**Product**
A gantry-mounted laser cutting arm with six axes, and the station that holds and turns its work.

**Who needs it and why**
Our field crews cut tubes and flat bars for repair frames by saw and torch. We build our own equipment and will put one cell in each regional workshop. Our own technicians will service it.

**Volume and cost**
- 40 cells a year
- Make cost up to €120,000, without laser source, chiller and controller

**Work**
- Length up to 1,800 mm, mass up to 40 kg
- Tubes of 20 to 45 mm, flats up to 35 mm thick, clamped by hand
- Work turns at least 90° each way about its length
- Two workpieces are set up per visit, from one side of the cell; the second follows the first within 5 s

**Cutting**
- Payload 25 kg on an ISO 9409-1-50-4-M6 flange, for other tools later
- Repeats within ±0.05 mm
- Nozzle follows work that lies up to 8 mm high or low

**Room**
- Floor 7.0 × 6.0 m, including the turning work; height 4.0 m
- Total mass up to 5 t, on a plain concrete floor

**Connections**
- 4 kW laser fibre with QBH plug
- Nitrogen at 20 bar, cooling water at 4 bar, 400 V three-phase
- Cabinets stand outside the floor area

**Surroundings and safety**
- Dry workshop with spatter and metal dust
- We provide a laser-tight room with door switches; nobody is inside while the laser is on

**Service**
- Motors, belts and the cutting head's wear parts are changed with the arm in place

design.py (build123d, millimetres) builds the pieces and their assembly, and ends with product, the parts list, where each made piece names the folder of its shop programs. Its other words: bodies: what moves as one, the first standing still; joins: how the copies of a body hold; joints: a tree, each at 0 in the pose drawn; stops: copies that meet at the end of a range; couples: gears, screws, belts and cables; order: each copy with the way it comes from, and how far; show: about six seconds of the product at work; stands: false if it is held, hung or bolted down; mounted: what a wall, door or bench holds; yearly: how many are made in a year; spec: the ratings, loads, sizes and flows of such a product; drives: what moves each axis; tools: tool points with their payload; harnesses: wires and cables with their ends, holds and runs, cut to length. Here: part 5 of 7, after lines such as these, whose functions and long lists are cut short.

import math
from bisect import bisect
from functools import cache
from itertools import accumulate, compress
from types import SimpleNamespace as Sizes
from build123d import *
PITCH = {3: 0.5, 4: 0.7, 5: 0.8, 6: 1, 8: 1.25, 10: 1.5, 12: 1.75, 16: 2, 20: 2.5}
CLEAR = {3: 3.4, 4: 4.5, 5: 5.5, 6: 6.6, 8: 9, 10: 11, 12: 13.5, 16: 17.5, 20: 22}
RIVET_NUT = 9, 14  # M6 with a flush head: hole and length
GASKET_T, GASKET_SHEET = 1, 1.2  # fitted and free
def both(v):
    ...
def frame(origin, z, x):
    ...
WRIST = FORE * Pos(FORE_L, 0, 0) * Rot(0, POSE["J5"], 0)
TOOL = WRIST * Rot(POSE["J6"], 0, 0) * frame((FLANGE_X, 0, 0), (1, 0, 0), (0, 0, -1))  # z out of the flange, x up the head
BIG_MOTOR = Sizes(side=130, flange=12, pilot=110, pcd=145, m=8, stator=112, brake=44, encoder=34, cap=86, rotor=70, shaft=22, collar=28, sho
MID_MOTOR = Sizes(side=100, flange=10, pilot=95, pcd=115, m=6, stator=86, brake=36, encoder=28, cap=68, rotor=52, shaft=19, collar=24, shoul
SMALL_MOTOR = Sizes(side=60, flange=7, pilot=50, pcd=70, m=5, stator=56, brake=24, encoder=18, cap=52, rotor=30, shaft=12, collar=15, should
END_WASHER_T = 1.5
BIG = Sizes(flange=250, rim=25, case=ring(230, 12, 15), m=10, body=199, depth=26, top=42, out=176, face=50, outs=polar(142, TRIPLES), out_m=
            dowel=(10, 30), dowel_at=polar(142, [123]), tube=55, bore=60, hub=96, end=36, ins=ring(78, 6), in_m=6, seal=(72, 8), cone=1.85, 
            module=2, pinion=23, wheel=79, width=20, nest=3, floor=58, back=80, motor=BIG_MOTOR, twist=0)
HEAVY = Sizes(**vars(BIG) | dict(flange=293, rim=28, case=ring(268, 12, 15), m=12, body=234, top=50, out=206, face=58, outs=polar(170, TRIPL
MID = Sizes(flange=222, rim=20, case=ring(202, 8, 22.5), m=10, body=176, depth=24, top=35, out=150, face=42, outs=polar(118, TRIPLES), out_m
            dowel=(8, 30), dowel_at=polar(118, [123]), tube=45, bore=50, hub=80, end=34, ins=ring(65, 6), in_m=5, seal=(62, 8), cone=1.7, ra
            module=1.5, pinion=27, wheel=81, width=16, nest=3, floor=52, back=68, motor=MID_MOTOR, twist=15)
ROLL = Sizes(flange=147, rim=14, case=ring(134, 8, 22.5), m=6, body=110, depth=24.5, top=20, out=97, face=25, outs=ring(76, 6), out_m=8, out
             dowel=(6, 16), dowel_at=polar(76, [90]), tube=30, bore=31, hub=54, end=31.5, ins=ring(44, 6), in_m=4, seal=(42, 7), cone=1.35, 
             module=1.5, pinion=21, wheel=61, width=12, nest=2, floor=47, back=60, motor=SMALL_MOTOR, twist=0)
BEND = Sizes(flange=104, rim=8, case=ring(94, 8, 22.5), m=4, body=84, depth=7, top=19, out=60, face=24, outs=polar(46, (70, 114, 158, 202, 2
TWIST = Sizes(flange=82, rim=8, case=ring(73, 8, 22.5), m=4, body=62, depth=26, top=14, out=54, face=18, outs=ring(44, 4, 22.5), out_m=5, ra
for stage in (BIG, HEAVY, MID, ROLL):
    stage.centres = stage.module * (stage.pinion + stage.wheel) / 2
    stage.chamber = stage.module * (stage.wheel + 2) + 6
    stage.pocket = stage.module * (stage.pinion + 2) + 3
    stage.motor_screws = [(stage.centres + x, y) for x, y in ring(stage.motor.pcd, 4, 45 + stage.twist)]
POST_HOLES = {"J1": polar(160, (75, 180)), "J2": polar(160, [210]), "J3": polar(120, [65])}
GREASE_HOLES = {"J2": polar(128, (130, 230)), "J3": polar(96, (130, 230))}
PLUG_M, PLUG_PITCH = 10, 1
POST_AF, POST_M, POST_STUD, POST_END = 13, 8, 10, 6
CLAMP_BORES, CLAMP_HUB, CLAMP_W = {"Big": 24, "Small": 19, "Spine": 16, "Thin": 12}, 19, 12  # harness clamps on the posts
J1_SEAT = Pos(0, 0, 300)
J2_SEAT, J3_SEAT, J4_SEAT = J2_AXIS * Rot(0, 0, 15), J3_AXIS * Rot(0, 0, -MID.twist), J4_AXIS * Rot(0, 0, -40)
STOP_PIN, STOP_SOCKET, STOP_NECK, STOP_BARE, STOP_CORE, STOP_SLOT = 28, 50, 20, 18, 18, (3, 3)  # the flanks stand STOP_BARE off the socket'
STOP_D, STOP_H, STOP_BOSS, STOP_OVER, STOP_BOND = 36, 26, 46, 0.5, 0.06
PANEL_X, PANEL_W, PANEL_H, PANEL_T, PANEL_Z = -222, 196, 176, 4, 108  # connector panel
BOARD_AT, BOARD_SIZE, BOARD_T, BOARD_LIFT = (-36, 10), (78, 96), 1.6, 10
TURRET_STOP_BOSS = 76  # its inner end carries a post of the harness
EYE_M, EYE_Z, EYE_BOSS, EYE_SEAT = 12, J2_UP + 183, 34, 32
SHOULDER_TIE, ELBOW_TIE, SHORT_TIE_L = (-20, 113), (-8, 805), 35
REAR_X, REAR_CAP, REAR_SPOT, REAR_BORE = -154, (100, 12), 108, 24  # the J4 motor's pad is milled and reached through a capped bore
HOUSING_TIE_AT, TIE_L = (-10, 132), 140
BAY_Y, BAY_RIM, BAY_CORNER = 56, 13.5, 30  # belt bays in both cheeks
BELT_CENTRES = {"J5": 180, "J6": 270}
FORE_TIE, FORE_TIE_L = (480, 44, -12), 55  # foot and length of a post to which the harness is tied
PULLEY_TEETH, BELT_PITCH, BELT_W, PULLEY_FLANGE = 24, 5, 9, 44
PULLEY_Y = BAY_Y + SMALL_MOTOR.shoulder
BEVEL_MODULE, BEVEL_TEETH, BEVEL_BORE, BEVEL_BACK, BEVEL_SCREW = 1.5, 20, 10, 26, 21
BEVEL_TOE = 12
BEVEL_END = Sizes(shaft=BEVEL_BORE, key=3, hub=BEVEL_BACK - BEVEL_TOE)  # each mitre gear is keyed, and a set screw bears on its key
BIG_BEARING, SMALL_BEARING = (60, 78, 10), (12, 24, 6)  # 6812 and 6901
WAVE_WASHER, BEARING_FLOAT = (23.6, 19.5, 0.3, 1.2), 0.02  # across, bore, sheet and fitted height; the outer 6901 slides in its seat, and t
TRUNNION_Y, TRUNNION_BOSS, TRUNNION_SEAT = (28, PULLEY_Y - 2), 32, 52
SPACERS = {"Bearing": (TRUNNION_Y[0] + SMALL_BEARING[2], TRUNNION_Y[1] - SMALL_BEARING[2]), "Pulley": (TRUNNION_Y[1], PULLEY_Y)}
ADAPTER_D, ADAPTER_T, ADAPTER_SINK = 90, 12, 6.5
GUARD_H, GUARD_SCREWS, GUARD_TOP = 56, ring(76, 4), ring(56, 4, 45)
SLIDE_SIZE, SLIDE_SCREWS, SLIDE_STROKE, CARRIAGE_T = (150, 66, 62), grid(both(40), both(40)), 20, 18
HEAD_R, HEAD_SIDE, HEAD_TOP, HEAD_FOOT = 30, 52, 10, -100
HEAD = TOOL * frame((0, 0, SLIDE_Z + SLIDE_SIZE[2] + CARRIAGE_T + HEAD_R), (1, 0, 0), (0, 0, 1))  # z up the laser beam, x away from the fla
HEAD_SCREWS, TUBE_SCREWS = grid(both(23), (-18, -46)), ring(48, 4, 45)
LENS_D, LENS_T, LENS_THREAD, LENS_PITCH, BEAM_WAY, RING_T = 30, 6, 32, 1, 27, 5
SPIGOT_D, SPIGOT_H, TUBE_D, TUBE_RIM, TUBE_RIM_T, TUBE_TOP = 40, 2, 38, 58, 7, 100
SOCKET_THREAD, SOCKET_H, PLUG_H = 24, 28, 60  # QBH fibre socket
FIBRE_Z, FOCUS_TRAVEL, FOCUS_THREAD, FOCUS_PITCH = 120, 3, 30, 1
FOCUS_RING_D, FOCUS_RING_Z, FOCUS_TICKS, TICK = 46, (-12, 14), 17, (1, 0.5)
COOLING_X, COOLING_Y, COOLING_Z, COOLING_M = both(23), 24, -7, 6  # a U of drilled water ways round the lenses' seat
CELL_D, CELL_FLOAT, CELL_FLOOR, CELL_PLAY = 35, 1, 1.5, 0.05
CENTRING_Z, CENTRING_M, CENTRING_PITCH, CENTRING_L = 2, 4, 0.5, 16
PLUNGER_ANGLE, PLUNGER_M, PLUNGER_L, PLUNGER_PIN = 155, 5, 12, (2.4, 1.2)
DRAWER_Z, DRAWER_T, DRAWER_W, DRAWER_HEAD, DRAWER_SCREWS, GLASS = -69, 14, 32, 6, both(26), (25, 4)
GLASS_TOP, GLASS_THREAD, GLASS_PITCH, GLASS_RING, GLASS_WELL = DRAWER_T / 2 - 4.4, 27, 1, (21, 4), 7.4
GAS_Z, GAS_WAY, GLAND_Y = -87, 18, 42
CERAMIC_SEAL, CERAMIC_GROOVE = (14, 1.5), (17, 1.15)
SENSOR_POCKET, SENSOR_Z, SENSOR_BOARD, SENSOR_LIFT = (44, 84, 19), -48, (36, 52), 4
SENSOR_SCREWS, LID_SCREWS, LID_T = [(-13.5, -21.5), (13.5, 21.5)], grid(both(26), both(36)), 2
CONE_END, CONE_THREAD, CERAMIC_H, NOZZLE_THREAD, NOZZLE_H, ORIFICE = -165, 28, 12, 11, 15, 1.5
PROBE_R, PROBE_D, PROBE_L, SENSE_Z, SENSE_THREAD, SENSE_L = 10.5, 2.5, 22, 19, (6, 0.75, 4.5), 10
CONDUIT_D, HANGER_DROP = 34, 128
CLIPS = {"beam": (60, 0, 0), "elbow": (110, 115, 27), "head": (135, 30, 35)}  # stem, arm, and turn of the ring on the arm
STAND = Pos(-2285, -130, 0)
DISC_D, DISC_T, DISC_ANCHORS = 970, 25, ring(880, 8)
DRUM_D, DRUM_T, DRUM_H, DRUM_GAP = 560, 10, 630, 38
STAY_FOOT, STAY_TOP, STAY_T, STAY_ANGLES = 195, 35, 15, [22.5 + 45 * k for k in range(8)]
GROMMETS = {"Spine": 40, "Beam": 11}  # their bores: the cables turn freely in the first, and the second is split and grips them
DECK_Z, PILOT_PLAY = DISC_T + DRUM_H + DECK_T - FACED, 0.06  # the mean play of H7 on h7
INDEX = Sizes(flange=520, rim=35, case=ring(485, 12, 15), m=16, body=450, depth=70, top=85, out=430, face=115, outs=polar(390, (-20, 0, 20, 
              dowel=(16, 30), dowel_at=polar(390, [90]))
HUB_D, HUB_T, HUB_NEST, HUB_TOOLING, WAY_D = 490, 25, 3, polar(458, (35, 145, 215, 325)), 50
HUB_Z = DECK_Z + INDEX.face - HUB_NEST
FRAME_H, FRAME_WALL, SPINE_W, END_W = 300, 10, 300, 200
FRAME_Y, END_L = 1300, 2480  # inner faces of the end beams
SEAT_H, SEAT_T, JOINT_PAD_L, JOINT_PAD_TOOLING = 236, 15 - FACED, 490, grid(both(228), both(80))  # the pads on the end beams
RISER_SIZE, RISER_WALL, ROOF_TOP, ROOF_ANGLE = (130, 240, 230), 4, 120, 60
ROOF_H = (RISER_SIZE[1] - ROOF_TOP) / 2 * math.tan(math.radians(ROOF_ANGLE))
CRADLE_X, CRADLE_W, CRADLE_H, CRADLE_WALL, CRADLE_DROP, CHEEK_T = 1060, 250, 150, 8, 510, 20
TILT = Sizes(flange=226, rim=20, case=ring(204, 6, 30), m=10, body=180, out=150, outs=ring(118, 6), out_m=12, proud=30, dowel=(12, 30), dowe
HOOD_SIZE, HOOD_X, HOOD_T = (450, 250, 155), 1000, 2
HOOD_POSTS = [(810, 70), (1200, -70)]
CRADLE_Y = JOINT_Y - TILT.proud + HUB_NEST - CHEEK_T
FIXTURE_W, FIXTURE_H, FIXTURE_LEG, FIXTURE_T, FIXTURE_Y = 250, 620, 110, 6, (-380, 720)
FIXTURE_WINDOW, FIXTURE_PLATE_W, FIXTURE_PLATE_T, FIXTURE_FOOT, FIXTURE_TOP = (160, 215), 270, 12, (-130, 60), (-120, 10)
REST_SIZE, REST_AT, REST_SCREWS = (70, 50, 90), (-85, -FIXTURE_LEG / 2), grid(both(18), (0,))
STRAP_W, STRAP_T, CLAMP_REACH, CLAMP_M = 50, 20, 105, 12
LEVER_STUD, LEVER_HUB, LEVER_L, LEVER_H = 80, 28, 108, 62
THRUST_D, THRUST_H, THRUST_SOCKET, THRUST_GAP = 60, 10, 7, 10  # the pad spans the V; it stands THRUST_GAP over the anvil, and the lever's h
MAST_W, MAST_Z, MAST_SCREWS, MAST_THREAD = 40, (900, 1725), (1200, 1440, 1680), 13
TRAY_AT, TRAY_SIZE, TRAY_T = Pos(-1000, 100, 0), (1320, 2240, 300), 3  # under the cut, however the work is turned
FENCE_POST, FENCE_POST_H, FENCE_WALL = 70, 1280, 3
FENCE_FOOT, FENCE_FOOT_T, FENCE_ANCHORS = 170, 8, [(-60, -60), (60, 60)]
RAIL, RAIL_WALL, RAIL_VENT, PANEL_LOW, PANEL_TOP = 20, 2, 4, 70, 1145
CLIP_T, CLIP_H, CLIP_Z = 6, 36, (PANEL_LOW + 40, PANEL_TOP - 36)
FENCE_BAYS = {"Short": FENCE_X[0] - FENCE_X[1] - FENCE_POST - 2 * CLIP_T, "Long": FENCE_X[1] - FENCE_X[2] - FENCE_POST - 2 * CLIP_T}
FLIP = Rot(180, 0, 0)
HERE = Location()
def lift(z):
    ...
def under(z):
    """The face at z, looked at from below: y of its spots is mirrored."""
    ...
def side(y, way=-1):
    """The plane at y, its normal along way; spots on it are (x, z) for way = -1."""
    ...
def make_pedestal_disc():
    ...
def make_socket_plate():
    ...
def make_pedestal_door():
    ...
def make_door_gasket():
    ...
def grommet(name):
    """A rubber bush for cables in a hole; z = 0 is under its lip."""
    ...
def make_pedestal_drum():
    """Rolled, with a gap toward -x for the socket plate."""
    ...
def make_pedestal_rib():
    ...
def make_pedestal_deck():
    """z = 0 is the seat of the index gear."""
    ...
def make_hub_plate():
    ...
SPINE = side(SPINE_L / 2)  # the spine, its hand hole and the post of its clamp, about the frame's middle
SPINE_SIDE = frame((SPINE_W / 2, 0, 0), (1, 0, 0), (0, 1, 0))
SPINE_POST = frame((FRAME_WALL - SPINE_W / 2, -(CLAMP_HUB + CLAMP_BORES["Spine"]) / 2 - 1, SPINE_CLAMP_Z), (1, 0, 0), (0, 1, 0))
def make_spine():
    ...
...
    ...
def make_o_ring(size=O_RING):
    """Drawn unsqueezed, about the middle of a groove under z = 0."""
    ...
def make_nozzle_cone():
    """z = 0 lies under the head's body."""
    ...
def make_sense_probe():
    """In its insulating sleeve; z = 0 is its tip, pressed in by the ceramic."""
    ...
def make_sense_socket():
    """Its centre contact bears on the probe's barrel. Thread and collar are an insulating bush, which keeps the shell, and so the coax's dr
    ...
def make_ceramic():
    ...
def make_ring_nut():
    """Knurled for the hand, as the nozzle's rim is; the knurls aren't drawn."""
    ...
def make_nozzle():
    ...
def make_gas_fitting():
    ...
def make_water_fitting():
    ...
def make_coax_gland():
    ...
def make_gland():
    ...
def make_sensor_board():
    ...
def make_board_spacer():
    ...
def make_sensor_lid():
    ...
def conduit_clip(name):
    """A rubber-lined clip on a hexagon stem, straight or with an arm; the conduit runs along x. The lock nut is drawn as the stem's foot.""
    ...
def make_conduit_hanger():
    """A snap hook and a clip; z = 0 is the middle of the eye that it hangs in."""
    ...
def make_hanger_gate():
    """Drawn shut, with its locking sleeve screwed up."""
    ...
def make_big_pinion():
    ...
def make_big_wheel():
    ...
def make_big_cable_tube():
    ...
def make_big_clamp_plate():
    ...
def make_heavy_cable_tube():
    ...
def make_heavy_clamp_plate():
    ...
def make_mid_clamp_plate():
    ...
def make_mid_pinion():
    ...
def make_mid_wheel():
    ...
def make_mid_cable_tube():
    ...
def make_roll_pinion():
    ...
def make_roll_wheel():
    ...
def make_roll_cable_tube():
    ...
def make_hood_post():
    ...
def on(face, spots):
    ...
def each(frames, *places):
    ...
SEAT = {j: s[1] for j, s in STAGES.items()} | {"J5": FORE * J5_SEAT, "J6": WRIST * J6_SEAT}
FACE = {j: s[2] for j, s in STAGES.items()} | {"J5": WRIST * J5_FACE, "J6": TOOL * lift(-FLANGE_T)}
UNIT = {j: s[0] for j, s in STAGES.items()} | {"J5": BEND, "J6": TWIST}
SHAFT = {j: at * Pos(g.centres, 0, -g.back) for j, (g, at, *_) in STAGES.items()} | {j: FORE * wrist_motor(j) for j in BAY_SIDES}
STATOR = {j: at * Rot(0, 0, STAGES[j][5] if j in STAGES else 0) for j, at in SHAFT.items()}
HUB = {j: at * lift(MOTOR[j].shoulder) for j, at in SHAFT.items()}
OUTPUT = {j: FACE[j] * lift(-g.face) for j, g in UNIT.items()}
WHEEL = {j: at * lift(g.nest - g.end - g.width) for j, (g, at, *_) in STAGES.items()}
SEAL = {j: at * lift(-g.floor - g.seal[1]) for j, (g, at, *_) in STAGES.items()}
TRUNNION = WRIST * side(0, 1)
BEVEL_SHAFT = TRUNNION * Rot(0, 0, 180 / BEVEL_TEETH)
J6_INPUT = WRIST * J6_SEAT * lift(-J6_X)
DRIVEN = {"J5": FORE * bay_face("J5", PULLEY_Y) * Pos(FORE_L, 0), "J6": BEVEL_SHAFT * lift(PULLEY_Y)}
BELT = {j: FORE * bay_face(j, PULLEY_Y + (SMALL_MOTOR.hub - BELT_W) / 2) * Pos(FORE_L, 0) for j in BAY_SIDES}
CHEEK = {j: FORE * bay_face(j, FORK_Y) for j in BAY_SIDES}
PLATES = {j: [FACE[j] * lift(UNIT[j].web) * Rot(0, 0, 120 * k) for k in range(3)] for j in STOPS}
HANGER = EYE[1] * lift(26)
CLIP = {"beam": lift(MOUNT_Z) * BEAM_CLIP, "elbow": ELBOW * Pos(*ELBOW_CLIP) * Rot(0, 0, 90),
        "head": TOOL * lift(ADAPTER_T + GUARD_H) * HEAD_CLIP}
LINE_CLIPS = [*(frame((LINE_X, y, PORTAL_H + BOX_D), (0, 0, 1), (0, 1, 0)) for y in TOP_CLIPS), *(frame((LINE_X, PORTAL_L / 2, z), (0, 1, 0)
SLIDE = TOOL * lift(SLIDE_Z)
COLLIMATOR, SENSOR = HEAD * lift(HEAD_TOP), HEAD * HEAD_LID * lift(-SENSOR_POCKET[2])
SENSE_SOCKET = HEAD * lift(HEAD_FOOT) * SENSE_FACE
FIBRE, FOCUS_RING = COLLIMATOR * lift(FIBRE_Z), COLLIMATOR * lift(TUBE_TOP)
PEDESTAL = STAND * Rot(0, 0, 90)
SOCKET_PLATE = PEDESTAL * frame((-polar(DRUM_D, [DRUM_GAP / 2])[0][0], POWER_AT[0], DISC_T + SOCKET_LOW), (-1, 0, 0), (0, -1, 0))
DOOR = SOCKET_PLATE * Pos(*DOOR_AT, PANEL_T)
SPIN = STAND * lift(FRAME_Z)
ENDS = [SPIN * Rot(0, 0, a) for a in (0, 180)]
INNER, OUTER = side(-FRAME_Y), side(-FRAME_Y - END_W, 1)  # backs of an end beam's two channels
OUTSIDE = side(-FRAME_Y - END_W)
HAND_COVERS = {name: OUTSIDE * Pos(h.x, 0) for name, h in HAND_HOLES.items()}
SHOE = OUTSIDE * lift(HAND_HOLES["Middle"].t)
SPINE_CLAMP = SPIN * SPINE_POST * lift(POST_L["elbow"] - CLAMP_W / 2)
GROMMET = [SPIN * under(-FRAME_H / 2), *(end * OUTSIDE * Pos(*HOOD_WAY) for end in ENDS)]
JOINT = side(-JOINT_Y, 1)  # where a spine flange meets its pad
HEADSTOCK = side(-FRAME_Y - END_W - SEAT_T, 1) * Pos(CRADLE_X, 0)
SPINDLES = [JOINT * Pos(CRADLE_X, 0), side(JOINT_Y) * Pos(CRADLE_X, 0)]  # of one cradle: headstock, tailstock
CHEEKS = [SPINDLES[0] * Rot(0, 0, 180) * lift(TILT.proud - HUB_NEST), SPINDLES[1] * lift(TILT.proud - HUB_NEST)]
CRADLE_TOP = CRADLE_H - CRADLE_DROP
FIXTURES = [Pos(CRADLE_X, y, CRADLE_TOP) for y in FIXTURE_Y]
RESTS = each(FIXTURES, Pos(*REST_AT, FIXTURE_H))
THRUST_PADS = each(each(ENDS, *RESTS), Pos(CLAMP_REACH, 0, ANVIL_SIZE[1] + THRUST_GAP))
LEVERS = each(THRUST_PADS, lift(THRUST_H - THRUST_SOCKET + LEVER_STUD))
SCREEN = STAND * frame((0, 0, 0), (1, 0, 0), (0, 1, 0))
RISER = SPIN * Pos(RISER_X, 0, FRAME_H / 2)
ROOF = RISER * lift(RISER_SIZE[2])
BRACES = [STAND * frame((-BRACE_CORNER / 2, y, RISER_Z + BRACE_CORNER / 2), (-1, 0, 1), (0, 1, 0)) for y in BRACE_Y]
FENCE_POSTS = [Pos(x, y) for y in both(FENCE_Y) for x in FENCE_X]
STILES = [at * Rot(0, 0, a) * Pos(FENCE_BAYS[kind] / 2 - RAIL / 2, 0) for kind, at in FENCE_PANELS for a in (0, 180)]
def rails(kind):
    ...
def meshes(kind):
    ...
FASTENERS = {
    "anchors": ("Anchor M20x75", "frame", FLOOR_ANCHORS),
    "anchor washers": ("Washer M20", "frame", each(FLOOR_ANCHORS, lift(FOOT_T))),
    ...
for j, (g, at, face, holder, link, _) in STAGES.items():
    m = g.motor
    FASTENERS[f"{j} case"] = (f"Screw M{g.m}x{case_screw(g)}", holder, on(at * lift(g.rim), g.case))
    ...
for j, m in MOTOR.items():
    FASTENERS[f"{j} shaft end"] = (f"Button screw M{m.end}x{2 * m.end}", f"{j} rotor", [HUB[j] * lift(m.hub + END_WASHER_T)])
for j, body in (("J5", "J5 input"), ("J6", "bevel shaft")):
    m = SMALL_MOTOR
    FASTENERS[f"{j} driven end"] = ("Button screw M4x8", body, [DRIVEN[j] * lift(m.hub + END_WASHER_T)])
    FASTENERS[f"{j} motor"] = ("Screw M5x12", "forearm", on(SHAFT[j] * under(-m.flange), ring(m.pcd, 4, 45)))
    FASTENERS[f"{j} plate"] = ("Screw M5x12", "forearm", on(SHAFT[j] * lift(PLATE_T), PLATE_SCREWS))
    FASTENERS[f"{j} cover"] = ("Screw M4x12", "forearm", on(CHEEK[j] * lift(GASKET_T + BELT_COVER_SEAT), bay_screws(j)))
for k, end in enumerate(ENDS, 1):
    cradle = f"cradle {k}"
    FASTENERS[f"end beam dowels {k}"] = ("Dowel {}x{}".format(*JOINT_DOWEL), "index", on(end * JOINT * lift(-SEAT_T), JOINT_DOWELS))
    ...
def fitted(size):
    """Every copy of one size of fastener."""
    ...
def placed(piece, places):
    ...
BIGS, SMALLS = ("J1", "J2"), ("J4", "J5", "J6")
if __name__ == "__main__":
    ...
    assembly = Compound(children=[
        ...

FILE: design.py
        CHEEK["J5"] * lift(GASKET_T) * make_j5_cover(),  # J5 cover-1
        CHEEK["J6"] * make_j6_gasket(),  # J6 gasket-1
        CHEEK["J6"] * lift(GASKET_T) * make_j6_cover(),  # J6 cover-1
        WRIST * make_wrist_housing(),  # Wrist housing-1
        TOOL * make_tool_flange(),  # Tool flange-1

        *placed(motor_stator(BIG_MOTOR), [STATOR[j] for j in BIGS]),  # Big stator
        *placed(motor_rotor(BIG_MOTOR), [SHAFT[j] for j in BIGS]),  # Big rotor
        *placed(motor_brake(BIG_MOTOR), [STATOR[j] for j in BIGS]),  # Big brake
        *placed(motor_encoder(BIG_MOTOR), [STATOR[j] for j in BIGS]),  # Big encoder
        STATOR["J3"] * motor_stator(MID_MOTOR),  # Mid stator-1
        SHAFT["J3"] * motor_rotor(MID_MOTOR),  # Mid rotor-1
        STATOR["J3"] * motor_brake(MID_MOTOR),  # Mid brake-1
        STATOR["J3"] * motor_encoder(MID_MOTOR),  # Mid encoder-1
        *placed(motor_stator(SMALL_MOTOR), [STATOR[j] for j in SMALLS]),  # Small stator
        *placed(motor_rotor(SMALL_MOTOR), [SHAFT[j] for j in SMALLS]),  # Small rotor
        *placed(motor_brake(SMALL_MOTOR), [STATOR[j] for j in SMALLS]),  # Small brake
        *placed(motor_encoder(SMALL_MOTOR), [STATOR[j] for j in SMALLS]),  # Small encoder
        *placed(shaft_key(BIG_MOTOR), [HUB[j] for j in BIGS]),  # Big key
        HUB["J3"] * shaft_key(MID_MOTOR),  # Mid key-1
        *placed(shaft_key(SMALL_MOTOR), [*(HUB[j] for j in SMALLS), *DRIVEN.values()]),  # Small key
        *placed(end_washer(BIG_MOTOR), [HUB[j] * lift(BIG_MOTOR.hub) for j in BIGS]),  # Big end washer
        HUB["J3"] * lift(MID_MOTOR.hub) * end_washer(MID_MOTOR),  # Mid end washer-1
        *placed(end_washer(SMALL_MOTOR), each([*(HUB[j] for j in SMALLS), *DRIVEN.values()], lift(SMALL_MOTOR.hub))),  # Small end washer

        SEAT["J1"] * reducer_case(BIG),  # Big reducer case-1
        OUTPUT["J1"] * reducer_output(BIG),  # Big reducer output-1
        SEAT["J1"] * reducer_input(BIG),  # Big reducer input-1
        SEAT["J2"] * reducer_case(HEAVY),  # Heavy reducer case-1
        OUTPUT["J2"] * reducer_output(HEAVY),  # Heavy reducer output-1
        SEAT["J2"] * reducer_input(HEAVY),  # Heavy reducer input-1
        *placed(make_big_wheel(), [WHEEL[j] for j in BIGS]),  # Big wheel
        *placed(make_big_pinion(), [HUB[j] for j in BIGS]),  # Big pinion
        FACE["J1"] * make_big_cable_tube(),  # Big cable tube-1
        FACE["J2"] * make_heavy_cable_tube(),  # Heavy cable tube-1
        *placed(make_big_clamp_plate(), PLATES["J1"]),  # Big clamp plate
        *placed(make_heavy_clamp_plate(), PLATES["J2"]),  # Heavy clamp plate
        *placed(shaft_seal(BIG), [SEAL[j] for j in BIGS]),  # Big seal
        SEAT["J3"] * reducer_case(MID),  # Mid reducer case-1
        OUTPUT["J3"] * reducer_output(MID),  # Mid reducer output-1
        SEAT["J3"] * reducer_input(MID),  # Mid reducer input-1
        WHEEL["J3"] * make_mid_wheel(),  # Mid wheel-1
        HUB["J3"] * make_mid_pinion(),  # Mid pinion-1
        FACE["J3"] * make_mid_cable_tube(),  # Mid cable tube-1
        *placed(make_mid_clamp_plate(), PLATES["J3"]),  # Mid clamp plate
        SEAL["J3"] * shaft_seal(MID),  # Mid seal-1
        SEAT["J4"] * reducer_case(ROLL),  # Roll reducer case-1
        OUTPUT["J4"] * reducer_output(ROLL),  # Roll reducer output-1
        SEAT["J4"] * reducer_input(ROLL),  # Roll reducer input-1
        WHEEL["J4"] * make_roll_wheel(),  # Roll wheel-1
        HUB["J4"] * make_roll_pinion(),  # Roll pinion-1
        FACE["J4"] * make_roll_cable_tube(),  # Roll cable tube-1
        SEAL["J4"] * shaft_seal(ROLL),  # Roll seal-1
        *placed(make_grease_plug(), [p for j, spots in GREASE_HOLES.items() for p in on(SEAT[j] * under(-UNIT[j].back), spots)]),  # Grease plug
        SEAT["J5"] * reducer_case(BEND),  # Bend reducer case-1
        OUTPUT["J5"] * reducer_output(BEND),  # Bend reducer output-1
        SEAT["J5"] * FLIP * make_j5_input(),  # Bend reducer input-1
        SEAT["J6"] * reducer_case(TWIST),  # Twist reducer case-1
        OUTPUT["J6"] * reducer_output(TWIST),  # Twist reducer output-1
        J6_INPUT * make_j6_input(),  # Twist reducer input-1
        *placed(make_motor_plate(), [SHAFT[j] for j in BAY_SIDES]),  # Motor plate
        *placed(make_pulley(), [*(HUB[j] for j in BAY_SIDES), *DRIVEN.values()]),  # Pulley
        BELT["J5"] * belt("J5"),  # J5 belt-1
        BELT["J6"] * belt("J6"),  # J6 belt-1
        TRUNNION * make_trunnion(),  # Trunnion-1
        TRUNNION * lift(TRUNNION_Y[1] - SMALL_BEARING[2] - WAVE_WASHER[3]) * make_wave_washer(),  # Wave washer-1
        BEVEL_SHAFT * make_bevel_shaft(),  # Bevel shaft-1
        BEVEL_SHAFT * lift(SPACERS["Bearing"][0]) * make_bearing_spacer(),  # Bearing spacer-1
        BEVEL_SHAFT * lift(SPACERS["Pulley"][0]) * make_pulley_spacer(),  # Pulley spacer-1
        *placed(make_mitre_gear(), [BEVEL_SHAFT, J6_INPUT]),  # Mitre gear
        *placed(shaft_key(BEVEL_END), each([BEVEL_SHAFT, J6_INPUT], lift(BEVEL_TOE))),  # Mitre key
        TRUNNION * lift(BAY_Y - BIG_BEARING[2]) * bearing_ring(BIG_BEARING, False),  # Wrist bearing inner-1
        TRUNNION * lift(BAY_Y - BIG_BEARING[2]) * bearing_ring(BIG_BEARING, True),  # Wrist bearing outer-1
        *placed(bearing_ring(SMALL_BEARING, False), [TRUNNION * lift(z) for z in (TRUNNION_Y[0], TRUNNION_Y[1] - SMALL_BEARING[2])]),  # Shaft bearing inner
        *placed(bearing_ring(SMALL_BEARING, True), [TRUNNION * lift(z) for z in (TRUNNION_Y[0], TRUNNION_Y[1] - SMALL_BEARING[2])]),  # Shaft bearing outer

        TOOL * make_adapter(),  # Adapter-1
        TOOL * lift(ADAPTER_T) * make_collision_guard(),  # Collision guard-1
        TOOL * lift(ADAPTER_T + GUARD_H) * make_head_bracket(),  # Head bracket-1
        SLIDE * make_slide_body(),  # Slide body-1
        SLIDE * make_slide_motor(),  # Slide motor-1
        SLIDE * make_slide_carriage(),  # Slide carriage-1
        HEAD * make_head_body(),  # Head body-1
        COLLIMATOR * make_collimator_tube(),  # Collimator tube-1
        HEAD * make_lens_cell(),  # Lens cell-1
        *placed(make_centring_screw(), [HEAD * face * lift(CELL_D / 2 - HEAD_R) for face in CENTRING_FACES]),  # Centring screw
        HEAD * PLUNGER_SEAT * make_spring_plunger(),  # Spring plunger-1
        HEAD * lift(LENS_Z) * make_lens(),  # Focus lens-1
        COLLIMATOR * lift(6) * make_lens(),  # Collimating lens-1
        *placed(make_lens_ring(), [HEAD * lift(LENS_Z + LENS_T), COLLIMATOR * under(6)]),  # Lens ring
        COLLIMATOR * make_socket_carrier(),  # Socket carrier-1
        FOCUS_RING * make_focus_ring(),  # Focus ring-1
        COLLIMATOR * lock_way()[0] * lift(8) * make_thumb_screw(),  # Thumb screw-1
        FIBRE * make_fibre_socket(),  # Fibre socket-1
        FIBRE * make_fibre_plug(),  # Fibre plug-1
        HEAD * lift(DRAWER_Z) * make_drawer(),  # Drawer-1
        HEAD * lift(DRAWER_Z + GLASS_TOP) * make_cover_glass(),  # Cover glass-1
        HEAD * lift(DRAWER_Z + GLASS_TOP) * make_glass_ring(),  # Glass ring-1
        *placed(make_o_ring(), [HEAD * at for at in O_RING_SEATS]),  # Head seal
        HEAD * lift(HEAD_FOOT) * make_nozzle_cone(),  # Nozzle cone-1
        HEAD * Pos(0, PROBE_R, CONE_END) * make_sense_probe(),  # Sense probe-1
        SENSE_SOCKET * make_sense_socket(),  # Sense socket-1
        HEAD * lift(CONE_END) * make_o_ring(CERAMIC_SEAL),  # Ceramic seal-1
        HEAD * lift(CONE_END) * make_ceramic(),  # Ceramic ring-1
        HEAD * lift(CONE_END) * make_ring_nut(),  # Ring nut-1
        HEAD * lift(CONE_END - CERAMIC_H) * make_nozzle(),  # Nozzle-1
        HEAD * GAS_PORT * make_gas_fitting(),  # Gas fitting-1
        *placed(make_water_fitting(), each([HEAD], *COOLING_PORTS)),  # Water fitting
        HEAD * Pos(0, GLAND_Y) * under(HEAD_FOOT) * make_coax_gland(),  # Coax gland-1
        COLLIMATOR * Pos(0, GLAND_Y) * make_gland(),  # Cable gland-1
        *placed(make_board_spacer(), on(SENSOR, SENSOR_SCREWS)),  # Board spacer
        SENSOR * lift(SENSOR_LIFT) * make_sensor_board(),  # Sensor board-1
        HEAD * HEAD_LID * make_sensor_lid(),  # Sensor lid-1
        HANGER * make_conduit_hanger(),  # Conduit hanger-1
        HANGER * make_hanger_gate(),  # Hanger gate-1
        *placed(conduit_clip("beam"), [CLIP["beam"], *LINE_CLIPS]),  # Beam clip
        CLIP["elbow"] * conduit_clip("elbow"),  # Elbow clip-1
        CLIP["head"] * conduit_clip("head"),  # Head clip-1

        PEDESTAL * make_pedestal_disc(),  # Pedestal disc-1
        PEDESTAL * lift(DISC_T) * make_pedestal_drum(),  # Pedestal drum-1
        *placed(make_pedestal_rib(), [PEDESTAL * Rot(0, 0, a) * Pos(DRUM_D / 2, 0, DISC_T) * side(0) for a in STAY_ANGLES]),  # Pedestal rib
        PEDESTAL * lift(DECK_Z) * make_pedestal_deck(),  # Pedestal deck-1
        SOCKET_PLATE * make_socket_plate(),  # Socket plate-1
        DOOR * make_door_gasket(),  # Door gasket-1
        DOOR * lift(GASKET_T) * make_pedestal_door(),  # Pedestal door-1
        GROMMET[0] * grommet("Spine"),  # Spine grommet-1
        *placed(grommet("Beam"), GROMMET[1:]),  # Beam grommet
        PEDESTAL * lift(DECK_Z) * make_index_case(),  # Index gear case-1
        STAND * lift(DECK_Z) * make_index_output(),  # Index gear output-1
        STAND * lift(HUB_Z) * make_hub_plate(),  # Hub plate-1
        SPIN * SPINE * make_spine(),  # Spine-1
        SPINE_CLAMP * harness_clamp("Spine"),  # Spine harness clamp-1
        SPIN * SPINE_SIDE * make_spine_cover(),  # Spine cover-1
        *placed(make_spine_flange(), each(ENDS, JOINT)),  # Spine flange
        RISER * make_riser(),  # Riser-1
        ROOF * under(ROOF_H) * make_riser_lid(),  # Riser lid-1
        *placed(make_riser_gable(), [ROOF * Rot(0, 0, a) * side(RISER_WALL - RISER_SIZE[0] / 2) for a in both(90)]),  # Riser gable
        *placed(make_joint_pad(), each(ENDS, JOINT * lift(-SEAT_T))),  # Joint pad
        *placed(make_gear_pad(), each(ENDS, OUTSIDE * Pos(CRADLE_X, 0), JOINT * Pos(-CRADLE_X, 0, -SEAT_T))),  # Gear pad
        *placed(make_end_beam_inner(), each(ENDS, INNER)),  # End beam inner
        *placed(make_end_beam_outer(), each(ENDS, OUTER)),  # End beam outer
        *placed(make_end_beam_cap(), each(ENDS, *(frame((x, -FRAME_Y - END_W / 2, 0), (1, 0, 0), (0, 1, 0)) for x in (-END_L / 2, END_L / 2 - FRAME_WALL)))),  # End beam cap
        *placed(make_headstock_case(), each(ENDS, HEADSTOCK)),  # Headstock case
        *placed(make_cradle_spindle(), each(ENDS, SPINDLES[0])),  # Headstock spindle
        *placed(make_tailstock_case(), each(ENDS, SPINDLES[1])),  # Tailstock case
        *placed(make_cradle_spindle(), each(ENDS, SPINDLES[1])),  # Tailstock spindle
        *placed(make_hood_post(), each(ENDS, *on(OUTSIDE, HOOD_POSTS))),  # Hood post
        *placed(make_motor_hood(), each(ENDS, side(-FRAME_Y - END_W - HOOD_SIZE[2], 1) * Pos(HOOD_X, 0))),  # Motor hood
        *placed(make_cradle_cheek(), each(ENDS, *CHEEKS)),  # Cradle cheek
        *placed(make_cradle_beam(), each(ENDS, Pos(CRADLE_X, 0, CRADLE_TOP - CRADLE_H / 2) * side(CRADLE_Y))),  # Cradle beam
        *placed(make_fixture_foot(), each(ENDS, *FIXTURES)),  # Fixture foot
        *placed(make_fixture_stand(), each(each(ENDS, *FIXTURES), frame((0, 0, FIXTURE_H / 2), (0, -1, 0), (0, 0, 1)))),  # Fixture stand
        *placed(make_fixture_top(), each(each(ENDS, *FIXTURES), lift(FIXTURE_H - FIXTURE_PLATE_T))),  # Fixture top
        *placed(make_fixture_anvil(), each(each(ENDS, *RESTS), Pos(CLAMP_REACH, 0) * side(0))),  # Fixture anvil
        *placed(make_fixture_rest(), each(ENDS, *RESTS)),  # Fixture rest
        *placed(make_fixture_strap(), each(each(ENDS, *RESTS), lift(REST_SIZE[2]))),  # Fixture strap
        *placed(make_clamping_lever(), LEVERS),  # Clamping lever
        *placed(make_thrust_pad(), THRUST_PADS),  # Thrust pad
        *placed(make_middle_cover(), each(ENDS, HAND_COVERS["Middle"])),  # Middle cover
        *placed(make_tail_cover(), each(ENDS, HAND_COVERS["Tail"])),  # Tail cover
        *placed(make_mast_shoe(), each(ENDS, SHOE)),  # Mast shoe
        *placed(make_screen_mast(), [STAND * Pos(-MAST_W / 2, y, MAST_Z[0]) * Rot(0, 0, 90) for y in both(MAST_Y)]),  # Screen mast

        *placed(make_screen_brace(), BRACES),  # Screen brace
        SCREEN * make_screen(),  # Screen-1

        TRAY_AT * make_slag_tray(),  # Slag tray-1
        *placed(make_fence_foot(), FENCE_POSTS),  # Fence foot
        *placed(make_fence_post(), each(FENCE_POSTS, lift(FENCE_FOOT_T))),  # Fence post
        *placed(make_fence_clip(), each(FENCE_POSTS, *map(lift, CLIP_Z))),  # Fence clip
        *placed(make_post_cap(), each(FENCE_POSTS, lift(FENCE_FOOT_T + FENCE_POST_H))),  # Post cap
        *placed(make_fence_stile(), each(STILES, lift(PANEL_LOW))),  # Fence stile
        *placed(make_short_rail(), rails("Short")),  # Short rail
        *placed(make_long_rail(), rails("Long")),  # Long rail
        *placed(make_mesh(FENCE_BAYS["Short"]), meshes("Short")),  # Short mesh
        *placed(make_mesh(FENCE_BAYS["Long"]), meshes("Long")),  # Long mesh

        *fitted("Anchor M10x25"),  # Anchor M10x25
        *fitted("Anchor M20x75"),  # Anchor M20x75
        *fitted("Button screw M3x6"),  # Button screw M3x6
        *fitted("Button screw M3x10"),  # Button screw M3x10
        *fitted("Button screw M4x8"),  # Button screw M4x8
        *fitted("Button screw M5x10"),  # Button screw M5x10
        *fitted("Button screw M6x12"),  # Button screw M6x12
        *fitted("Button screw M8x8"),  # Button screw M8x8
        *fitted("Button screw M8x16"),  # Button screw M8x16
        *fitted("Button screw M8x20"),  # Button screw M8x20
        *fitted("Dowel 6x14"),  # Dowel 6x14
        *fitted("Dowel 8x20"),  # Dowel 8x20
        *fitted("Dowel 8x30"),  # Dowel 8x30
        *fitted("Dowel 10x24"),  # Dowel 10x24
        *fitted("Hard dowel 6x16"),  # Hard dowel 6x16
        *fitted("Hard dowel 8x30"),  # Hard dowel 8x30
        *fitted("Hard dowel 10x30"),  # Hard dowel 10x30
        *fitted("Hard dowel 12x30"),  # Hard dowel 12x30
        *fitted("Hard dowel 16x30"),  # Hard dowel 16x30
        *fitted("Lock washer M5"),  # Lock washer M5
        *fitted("Lock washer M8"),  # Lock washer M8
        *fitted("Nut M5"),  # Nut M5
        *fitted("Nut M10"),  # Nut M10
        *fitted("Nut M20"),  # Nut M20
        *fitted("Rivet nut M6"),  # Rivet nut M6
        *fitted("Screw M3x12"),  # Screw M3x12
        *fitted("Screw M4x8"),  # Screw M4x8
        *fitted("Screw M4x12"),  # Screw M4x12
        *fitted("Screw M4x14"),  # Screw M4x14
        *fitted("Screw M4x16"),  # Screw M4x16
        *fitted("Screw M5x10"),  # Screw M5x10
        *fitted("Screw M5x12"),  # Screw M5x12
        *fitted("Screw M5x14"),  # Screw M5x14
        *fitted("Screw M5x16"),  # Screw M5x16
        *fitted("Screw M5x60"),  # Screw M5x60
        *fitted("Screw M5x100"),  # Screw M5x100
        *fitted("Screw M6x16"),  # Screw M6x16
        *fitted("Screw M6x20"),  # Screw M6x20
        *fitted("Screw M6x25"),  # Screw M6x25
        *fitted("Screw M6x35"),  # Screw M6x35
        *fitted("Screw M8x10"),  # Screw M8x10
        *fitted("Screw M8x16"),  # Screw M8x16
        *fitted("Screw M8x25"),  # Screw M8x25
        *fitted("Screw M10x20"),  # Screw M10x20
        *fitted("Screw M10x25"),  # Screw M10x25
        *fitted("Screw M10x35"),  # Screw M10x35
        *fitted("Screw M10x40"),  # Screw M10x40
        *fitted("Screw M12x40"),  # Screw M12x40
        *fitted("Screw M12x45"),  # Screw M12x45
        *fitted("Screw M12x120"),  # Screw M12x120
        *fitted("Screw M16x45"),  # Screw M16x45
        *fitted("Screw M16x50"),  # Screw M16x50
        *fitted("Screw M16x55"),  # Screw M16x55
        *fitted("Screw M20x80"),  # Screw M20x80
        *fitted("Set screw M3x5"),  # Set screw M3x5
        *fitted("Set screw M4x5"),  # Set screw M4x5
        *fitted("Set screw M6x6"),  # Set screw M6x6
        *fitted("Set screw M20x25"),  # Set screw M20x25
        *fitted("Washer M6"),  # Washer M6
        *fitted("Washer M20"),  # Washer M20
        *fitted("Wide washer M6"),  # Wide washer M6
        *fitted("Wide washer M8"),  # Wide washer M8
    ])


# ================================================================ product
PORTAL_YELLOW, ARM_YELLOW, FRAME_YELLOW = "#dba400 paint", "#efd000 paint", "#e3c200 paint"
STEEL, CAST, BAR, GEAR = "mild steel S235", "aluminium A356", "aluminium 6061-T6", "case-hardening steel 16MnCr5"
# The aluminium links are solution-treated and aged to T6 before they are machined
# The gears' seats are ground after hardening, and their flanks stay as hobbed


def made(material, finish, *names):
    return {name: {"folder": name.lower().replace(" ", "_"), "material": material, "finish": finish} for name in names}


def bought(name, material, finish, grams, *threads, **more):
    return {"bought": name, "material": material, "finish": finish, "grams": grams, **({"threads": [t for group in threads for t in group]} if threads else {}), **more}


def spot(place, *p):
    return [round(v, 3) for v in (place * Pos(*p) if p else place).position]


def way(place, *v):
    return [round(a - b, 6) for a, b in zip((place * Pos(*(v or (0, 0, 1)))).position, place.position)]


def threads(face, spots, d, depth, male=False, pitch=None):
    return [{"male": male, "d": d, "pitch": pitch or PITCH[d], "from": spot(face, x, y, 0), "to": spot(face, x, y, -depth)} for x, y in spots]


CENTRE = [(0, 0)]


def end_thread(m, start):
    return threads(lift(start + m.hub - 0.5), CENTRE, m.end, 2 * m.end)


def key_piece(m):
    return {"bought": f"parallel key DIN6885 A {m.key} x {m.key} x {key_length(m)}", "material": "steel C45", "finish": "bright steel"}


def stop_thread(j):
    return threads(stop_face(j) * lift(-STOP_SOCKET), CENTRE, POST_M, POST_STUD)


def motor_pieces(size, m, name, grams):
    name = f"AC servo motor {name}, 400 V, with 24 V spring brake and absolute encoder"
    return {f"{size} stator": bought(name, "electrical steel", "black paint", grams[0]),
            f"{size} rotor": bought(name, "steel", "bright steel", grams[1], end_thread(m, m.shoulder)),
            f"{size} brake": bought(name, "steel", "dark grey paint", grams[2]),
            f"{size} encoder": bought(name, "plastic", "#c0281e plastic", grams[3]),
            f"{size} key": key_piece(m),
            f"{size} end washer": {"bought": f"shaft end washer {m.shaft + 8} x {CLEAR[m.end]} x {END_WASHER_T}", "material": "steel", "finish": "blackened steel"}}


def reducer_pieces(size, g, name, grams, ends=None):
    ends = threads(under(-g.end), g.ins, g.in_m, g.end - g.depth - 0.05) if ends is None else ends
    return {f"{size} reducer case": bought(name, "alloy steel", "grey steel", grams[0]),
            f"{size} reducer output": bought(name, "alloy steel", "bright steel", grams[1], threads(lift(g.face), g.outs, g.out_m, 2 * g.out_m)),
            f"{size} reducer input": bought(name, "alloy steel", "bright steel", grams[2], *([ends] if ends else []))}


def fastener_piece(name):
    kind, _, size = name.rpartition(" ")
    if kind == "Anchor":
        d, proud = map(int, size[1:].split("x"))
        return {"bought": f"bonded anchor bolt M{d} x {13 * d}, drawn above the floor", "material": "steel 8.8", "finish": "zinc steel", "threads": threads(lift(proud), CENTRE, d, proud, True)}
    if kind == "Rivet nut":
        return bought(f"knurled blind rivet nut {size}, flush head, for walls of 3 to 4.5", "steel", "zinc steel", 4, threads(HERE, CENTRE, 6, RIVET_NUT[1]))
    if kind == "Lock washer":
        return {"bought": f"serrated lock washer DIN6798 A for {size}, for an earth lug", "material": "spring steel", "finish": "zinc steel"}
    if name == FASTENERS["water plug"][0]:
        return bought(f"stainless sealing plug {size}, A4, hexagon socket, coated with thread sealant", "stainless steel", "stainless steel", 1, threads(HERE, CENTRE, COOLING_M, 6, True))
    if kind == "Hard dowel":
        d, length = map(int, size.split("x"))
        return bought(f"hardened dowel pin {d} m6 x {length}, steel, ISO 8734", "hardened steel", "bright steel", round(0.0061 * d * d * length, 1))
    standard = {"Wide washer": "ISO7093", "Screw": "ISO4762", "Button screw": "ISO7380", "Set screw": "ISO4026", "Nut": "ISO4032", "Washer": "ISO7089", "Dowel": "ISO2338"}[kind]
    return {"bought": f"{standard} {size}", "finish": "blackened steel" if "crew" in kind else "zinc steel"}


def clip_piece(reach):
    return bought(f"rubber-lined conduit clip {CONDUIT_D} on a steel hexagon stem with M8 stud and lock nut, {reach} high", "steel", "black plastic", 80 + reach, threads(HERE, CENTRE, 8, 10, True))


def tie_piece(length):
    return {"bought": f"hexagon standoff M6 x {length}, male", "material": "steel", "finish": "zinc steel", "threads": threads(HERE, CENTRE, 6, 8, True)}


SLIDE_NAME = "ball screw slide, 20 mm stroke, with 100 W servo motor, brake and encoder"
INDEX_NAME = "hollow cycloidal gearbox 3100 N m, 210 to 1, with 3 kW servo motor, brake and encoder"
TILT_NAME = "right-angle cycloidal gearbox 980 N m, 200 to 1, with 1.2 kW servo motor, brake and encoder"
FIBRE_NAME = "water-cooled QBH fibre connector for 4 kW: socket M24 x 1 and bayonet plug"
TAIL_NAME = "self-aligning tailstock bearing unit 180 with flanged spindle, 3 mm axial float and earth brush"
HANGER_NAME = f"conduit hanger {CONDUIT_D} on a snap hook with screw-locked gate, 120 kg"
SPINDLE_THREADS = threads(lift(TILT.proud), TILT.outs, TILT.out_m, 24)
PIECES = {
    **made(STEEL, PORTAL_YELLOW, "Foot plate", "Column", "Gusset", "Cap plate", "Beam bottom", "Beam top", "Seam strap", "Diaphragm", "Beam end", "Top rib", "Robot pad", "Mount plate"),
    **made("cast iron", "#35383b paint", "Base"),
    **made(STEEL, "#35383b paint", "Connector panel"),
    **made(CAST, ARM_YELLOW, "Turret", "Turret cover", "Top cover", "Upper arm", "Shoulder cover", "Elbow cover", "Elbow housing", "Housing cover", "Forearm", "J5 cover", "J6 cover"),
    **made("rubber NBR", "black rubber", "Turret gasket", "Top gasket", "Housing gasket", "Shoulder gasket", "Elbow gasket", "J5 gasket", "J6 gasket", "Door gasket"),
    **made(BAR, ARM_YELLOW, "Wrist housing"),
    **made("aluminium 7075-T6", "aluminium", "Forearm hub"),
    **made("structural steel S355", "blackened steel", "Stop pin"),
    **made(GEAR, "bright steel", "Big pinion", "Big wheel", "Mid pinion", "Mid wheel", "Roll pinion", "Roll wheel"),
    **made("steel C45", "blackened steel", "Trunnion", "Bevel shaft", "Tool flange", "Big clamp plate", "Heavy clamp plate", "Mid clamp plate"),
    **made("steel C45", "bright steel", "Big cable tube", "Heavy cable tube", "Mid cable tube", "Roll cable tube", "Bearing spacer", "Pulley spacer"),
    **made(BAR, "aluminium", "Base post", "Turret post", "Elbow post", "Hood post", "Adapter", "Head body", "Collimator tube", "Lens cell", "Lens ring", "Glass ring", "Nozzle cone", "Fixture rest"),
    **made(BAR, "black anodised aluminium", "Head bracket", "Drawer", "Focus ring", "Ring nut", "Sensor lid"),
    **made("brass C360", "brass", "Socket carrier"),
    **made("copper", "copper", "Nozzle"),
    **made(STEEL, "zinc steel", "Motor plate", "Screen mast", "Mast shoe", "Screen brace"),
    **made("FR4", "green", "Encoder board", "Sensor board"),
    **made(STEEL, FRAME_YELLOW, "Pedestal disc", "Pedestal drum", "Pedestal rib", "Pedestal deck", "Socket plate", "Pedestal door", "Hub plate", "Spine", "Spine flange", "Riser", "Riser lid",
           "Riser gable", "End beam inner", "End beam outer", "End beam cap", "Joint pad", "Gear pad", "Motor hood", "Cradle cheek", "Cradle beam", "Spine cover", "Middle cover", "Tail cover"),
    **made(STEEL, "#2b4f7c paint", "Fixture foot", "Fixture stand", "Fixture top", "Fixture anvil"),
    **made("structural steel S355", "black paint", "Fixture strap"),
    **made(STEEL, "black paint", "Slag tray", "Fence foot"),
    **made(STEEL, "#6e3a32 paint", "Screen"),
    **made(STEEL, "#e6b800 paint", "Fence post", "Fence stile", "Short rail", "Long rail"),
    **made("PA12", "black plastic", "Fence clip"),
    **motor_pieces("Big", BIG_MOTOR, "4.4 kW, 14 N m at 3000 rpm, 4500 rpm at most, 11 A, 130 frame", (6200, 2200, 2200, 400)),
    **motor_pieces("Mid", MID_MOTOR, "2 kW, 6.4 N m at 3000 rpm, 4500 rpm at most, 5 A, 100 frame", (2900, 1000, 1100, 250)),
    **motor_pieces("Small", SMALL_MOTOR, "600 W, 1.27 N m at 4500 rpm, 6500 rpm at most, 1.5 A, 60 frame", (800, 280, 380, 90)),
    **reducer_pieces("Big", BIG, "hollow cycloidal reducer 120C, 36.75 to 1, 1176 N m, 2940 peak", (9000, 9600, 900)),
    **reducer_pieces("Heavy", HEAVY, "hollow cycloidal reducer 155C, 33.62 to 1, 1470 N m, 3675 peak", (12000, 19300, 700)),
    **reducer_pieces("Mid", MID, "hollow cycloidal reducer 50C, 32.54 to 1, 490 N m", (6200, 6000, 600)),
    **reducer_pieces("Roll", ROLL, "hollow cycloidal reducer 10C, 27 to 1, 98 N m, tilting moment 686 N m", (1850, 2510, 240)),
    **reducer_pieces("Bend", BEND, "strain wave reducer, flat unit 25, 80 to 1, 63 N m", (650, 480, 32), end_thread(SMALL_MOTOR, PULLEY_Y - BAY_Y - BEND.rim)),
    **reducer_pieces("Twist", TWIST, "compact cycloidal reducer 62, 41 to 1, 35 N m", (420, 560, 80), []),
    **{f"{size} seal": bought(f"rotary shaft seal {g.tube} x {g.seal[0]} x {g.seal[1]}, type A, nbr", "rubber NBR", "black rubber", g.tube // 2) for size, g in (("Big", BIG), ("Mid", MID), ("Roll", ROLL))},
    "Grease plug": bought("screw plug DIN908 M10x1, steel, hexagon socket 5", "steel", "zinc steel", 8, threads(HERE, CENTRE, PLUG_M, 8, True, PLUG_PITCH)),
    "Taper plug": bought("taper screw plug DIN906 M10x1, steel, hexagon socket 5", "steel", "zinc steel", 4, threads(HERE, CENTRE, PLUG_M, 8, True, PLUG_PITCH)),
    "Stop buffer": bought(f"urethane buffer sleeve {STOP_CORE} x {STOP_D} x {STOP_H}, 95 Shore A", "polyurethane", "black rubber", 24),
    "Power socket": bought("heavy-duty connector size 16B, bulkhead housing with 40 crimp contacts, 500 V 16 A", "aluminium", "grey paint", 290),
    "Signal socket": bought("M23 flanged socket, 17 contacts", "brass", "nickel", 45),
    "Battery box": bought("battery box with 4 C cells, 6 V, with leads", "plastic", "black plastic", 380),
    "Board standoff": bought("hexagon standoff M3 x 10, male and female", "brass", "brass", 2, threads(HERE, CENTRE, 3, PANEL_T, True), threads(lift(BOARD_LIFT), CENTRE, 3, 7)),
    "Board spacer": bought("spacer sleeve 3.2 x 6 x 4", "PA6", "white plastic", 0.1),
    "Long tie post": tie_piece(TIE_L),
    "Middle tie post": tie_piece(FORE_TIE_L),
    "Short tie post": tie_piece(SHORT_TIE_L),
    **{f"{size} harness clamp": bought(f"hinged harness clip {d}, cushioned, for a {POST_AF} mm hexagon post", "PA6", "black plastic", 4) for size, d in CLAMP_BORES.items()},
    "Eye bolt": bought("eye bolt DIN580 M12, 340 kg, steel C15E, zinc-plated", "steel", "zinc steel", 180, threads(HERE, CENTRE, EYE_M, 20.5, True)),
    "Housing cap": bought("gearbox sealing cap {} x {}, nbr on steel".format(*REAR_CAP), "rubber NBR", "black rubber", 75),
    "Wave washer": bought("wave spring washer 23.6 x 19.5 x 0.3 for a 24 mm bearing seat, 40 N", "spring steel", "bright steel", 0.3, flexible=True),
    "Fork cap": bought("soft blanking plug for holes 84 to 86, nbr", "rubber NBR", "black rubber", 35),
    "Pulley": bought("timing pulley HTD 5M, 24 teeth, 9 mm belt, bore 12, keyway", "aluminium", "aluminium", 35),
    **{f"{j} belt": bought(f"timing belt HTD 5M, 9 wide, endless, {2 * c + PULLEY_TEETH * BELT_PITCH} long", "rubber", "black rubber", c // 12, flexible=True) for j, c in BELT_CENTRES.items()},
    "Mitre gear": bought("zerol mitre gear of a matched pair, module 1.5, 20 teeth, hardened and ground, bore 10 H7, keyway 3", "steel", "blackened steel", 38,
                         threads(frame((11, 0, BEVEL_SCREW), (1, 0, 0), (0, 0, 1)), CENTRE, 4, 4.5)),
    "Mitre key": key_piece(BEVEL_END),
    **{f"Wrist bearing {part}": bought("ball bearing 6812-2RS, 60 x 78 x 10", "bearing steel", "bright steel", 52) for part in ("inner", "outer")},
    **{f"Shaft bearing {part}": bought("ball bearing 6901-2RS, 12 x 24 x 6", "bearing steel", "bright steel", 5.5) for part in ("inner", "outer")},  # their seals keep the mitre gears' grease off the J6 belt
    "Collision guard": bought("self-resetting collision guard 90, spring-seated, with two normally closed switch contacts on an M8 socket", "aluminium", "chrome", 750, threads(lift(GUARD_H), GUARD_TOP, 6, 13)),
    "Slide body": bought(SLIDE_NAME, "aluminium", "aluminium", 1100),
    "Slide motor": bought(SLIDE_NAME, "steel", "black paint", 600),
    "Slide carriage": bought(SLIDE_NAME, "aluminium", "grey steel", 450, threads(lift(SLIDE_SIZE[2] + CARRIAGE_T), [(z, y) for y, z in HEAD_SCREWS], 5, 10)),
    "Focus lens": bought("fused silica lens 30, f 200, coated for 1070 nm", "glass", "clear", 9),
    "Collimating lens": bought("fused silica lens 30, f 100, coated for 1070 nm", "glass", "clear", 9),
    "Head seal": bought("O-ring 20 x 1.5, fkm 75", "rubber FKM", "black rubber", 0.2),
    "Ceramic seal": bought("O-ring 14 x 1.5, fkm 75", "rubber FKM", "black rubber", 0.15),
    "Centring screw": bought(f"knurled fine adjusting screw M{CENTRING_M} x {CENTRING_PITCH} x {CENTRING_L}, with ball tip and friction patch", "stainless steel", "stainless steel", 4,
                             threads(lift(CENTRING_L), CENTRE, CENTRING_M, CENTRING_L - 1, True, CENTRING_PITCH)),
    "Spring plunger": bought(f"spring plunger M{PLUNGER_M} x {PLUNGER_L} with pin, 2.4 stroke, 8 to 20 N, with thread lock", "stainless steel", "stainless steel", 1,
                             threads(lift(PLUNGER_PIN[1] + PLUNGER_L), CENTRE, PLUNGER_M, PLUNGER_L, True)),
    "Sense probe": bought(f"gold-plated spring contact probe in a PTFE press-in sleeve, for a hole {PROBE_D} x {PROBE_L}, 1 N", "brass", "brass", 0.5),
    "Sense socket": bought("isolated SMA socket, its shell in a screw-in PEEK bush M6 x 0.75, with sprung centre contact", "brass", "brass", 3, threads(HERE, CENTRE, SENSE_THREAD[0], SENSE_THREAD[2], True, SENSE_THREAD[1])),
    "Cover glass": bought("fused silica cover glass 25 x 4, coated for 1070 nm", "glass", "clear", 4),
    "Thumb screw": bought("knurled thumb screw DIN464 M4 x 8", "stainless steel", "stainless steel", 8, threads(HERE, CENTRE, 4, 8, True)),
    "Fibre socket": bought(FIBRE_NAME, "stainless steel", "stainless steel", 150, threads(HERE, CENTRE, SOCKET_THREAD, 10, True, 1)),
    "Fibre plug": bought(FIBRE_NAME, "stainless steel", "black plastic", 160),
    "Ceramic ring": bought(f"ceramic nozzle holder 26 x 12 with a contact ring {2 * PROBE_R:g} across and 1.5 wide on its top face, M11 x 0.75", "ceramic", "white plastic", 14, threads(under(-CERAMIC_H), CENTRE, NOZZLE_THREAD, 7, pitch=0.75)),
    "Gas fitting": bought("push-in fitting M10 x 1 for 8 mm hose, 25 bar", "brass", "nickel", 16, threads(HERE, CENTRE, PLUG_M, 7, True, PLUG_PITCH)),
    "Water fitting": bought("push-in fitting M6, 8 mm tube", "brass", "nickel", 10, threads(HERE, CENTRE, COOLING_M, 5, True)),
    "Coax gland": bought("miniature cable gland M6 x 1, for 1.5 to 2.5 mm", "brass", "nickel", 3, threads(HERE, CENTRE, 6, 6, True)),
    "Cable gland": bought("cable gland M12 x 1.5", "brass", "nickel", 12, threads(HERE, CENTRE, 12, 8, True, 1.5)),
    "Conduit hanger": bought(HANGER_NAME, "steel", "zinc steel", 100),
    "Hanger gate": bought(HANGER_NAME, "steel", "zinc steel", 8),
    **{f"{name.capitalize()} clip": clip_piece(reach) for name, (reach, _, _) in CLIPS.items()},
    "Index gear case": bought(INDEX_NAME, "cast iron", "black paint", 78000),
    "Index gear output": bought(INDEX_NAME, "alloy steel", "grey steel", 62000, threads(lift(INDEX.face), INDEX.outs, INDEX.out_m, 30)),
    "Headstock case": bought(TILT_NAME, "cast iron", "black paint", 30000),
    "Headstock spindle": bought(TILT_NAME, "alloy steel", "grey steel", 10000, SPINDLE_THREADS),
    "Tailstock case": bought(TAIL_NAME, "cast iron", "black paint", 6500),
    "Tailstock spindle": bought(TAIL_NAME, "alloy steel", "grey steel", 10000, SPINDLE_THREADS),
    "Spine grommet": bought(f"cable grommet {WAY_D}, bore {GROMMETS['Spine']}", "rubber EPDM", "black rubber", 13),
    "Beam grommet": bought(f"split cable grommet {WAY_D}, bore {GROMMETS['Beam']}", "rubber EPDM", "black rubber", 28),
    "Clamping lever": bought(f"adjustable clamping lever {LEVER_L}, with steel stud M{CLAMP_M} x {LEVER_STUD}", "steel", "black paint", 300, threads(HERE, CENTRE, CLAMP_M, LEVER_STUD, True)),
    "Thrust pad": bought(f"swivel thrust pad {THRUST_D}, screwed on an M{CLAMP_M} stud", "steel", "blackened steel", 170, threads(lift(THRUST_H), CENTRE, CLAMP_M, THRUST_SOCKET + 1)),
    "Post cap": bought("ribbed tube plug 70 x 70", "PP", "black plastic", 25),
    **{f"{kind} mesh": bought(f"welded wire mesh 28 x 105 x 3, cut {width - 2 * RAIL - 4} wide", STEEL, "#e6c820 paint", round(2.7 * width)) for kind, width in FENCE_BAYS.items()},
    **{size: fastener_piece(size) for size, _, _ in FASTENERS.values()},
}
for name, planned in {
    **{f"{name} post": threads(HERE, CENTRE, POST_M, POST_STUD, True) for name in ("Base", "Turret", "Elbow", "Hood")},
    **{name: threads(at * under(-g.back), POST_HOLES[j], POST_M, POST_STUD) + stop_thread(j) for name, j, g, at in (("Base", "J1", BIG, J1_SEAT), ("Elbow housing", "J3", MID, J3_SEAT))},
    "Turret": threads(J2_SEAT * under(-HEAVY.back), POST_HOLES["J2"], POST_M, POST_STUD) + threads(stop_face("J2") * under(-TURRET_STOP_BOSS), CENTRE, POST_M, POST_STUD) + stop_thread("J2"),
    "Stop pin": threads(lift(-STOP_SOCKET), CENTRE, POST_M, POST_STUD, True), "Spine": threads(SPINE.inverse() * SPINE_POST, CENTRE, POST_M, FRAME_WALL),
    "End beam outer": threads(under(0), HOOD_POSTS, POST_M, FRAME_WALL),
    "Lens ring": threads(lift(RING_T), CENTRE, LENS_THREAD, RING_T, True, LENS_PITCH), "Lens cell": threads(lift(HEAD_TOP - SPIGOT_H - CELL_PLAY), CENTRE, LENS_THREAD, 9, pitch=LENS_PITCH),
    "Collimator tube": threads(under(-SPIGOT_H), CENTRE, LENS_THREAD, 9, pitch=LENS_PITCH), "Nozzle cone": threads(under(CONE_END - HEAD_FOOT), CENTRE, CONE_THREAD, 8, True, 1),
    "Ring nut": threads(lift(7), CENTRE, CONE_THREAD, 8, pitch=1), "Nozzle": threads(lift(5), CENTRE, NOZZLE_THREAD, 3.5, True, 0.75),
    "Glass ring": threads(lift(GLASS_RING[1]), CENTRE, GLASS_THREAD, GLASS_RING[1], True, GLASS_PITCH), "Drawer": threads(lift(DRAWER_TOP), CENTRE, GLASS_THREAD, 5, pitch=GLASS_PITCH),
    "Socket carrier": threads(lift(FIBRE_Z), CENTRE, FOCUS_THREAD, 16, True, FOCUS_PITCH), "Focus ring": threads(lift(FOCUS_RING_Z[1]), CENTRE, FOCUS_THREAD, FOCUS_RING_Z[1], pitch=FOCUS_PITCH),
}.items():
    PIECES[name]["threads"] = planned


def copies(name, *numbers):
    return [f"{name}-{n}" for n in numbers or (1,)]


def upto(name, last, first=1):
    return copies(name, *range(first, last + 1))


def ones(*names):
    return [f"{name}-1" for name in names]


NAMED = {}  # the copies of each set of fasteners
for role, (size, _, places) in FASTENERS.items():
    taken = sum(len(NAMED[r]) for r in NAMED if FASTENERS[r][0] == size)
    NAMED[role] = upto(size, taken + len(places), taken + 1)

MOTOR_OF = {"J1": "Big {}-1", "J2": "Big {}-2", "J3": "Mid {}-1", "J4": "Small {}-1", "J5": "Small {}-2", "J6": "Small {}-3"}
GEAR_OF = {"J1": "Big {}-1", "J2": "Heavy {}-1", "J3": "Mid {}-1", "J4": "Roll {}-1", "J5": "Bend {}-1", "J6": "Twist {}-1"}
FIXTURE_PARTS = "Fixture foot", "Fixture stand", "Fixture top", "Fixture anvil"  # welded one on another
DRIVEN_PARTS = {"J5": ["Small key-4", "Pulley-3", "Small end washer-4"], "J6": ["Small key-5", "Pulley-4", "Small end washer-5"]}


def motor(j, *parts):
    return [MOTOR_OF[j].format(p) for p in parts or ("stator", "brake", "encoder")]


LINES = range(2, len(LINE_CLIPS) + 2)
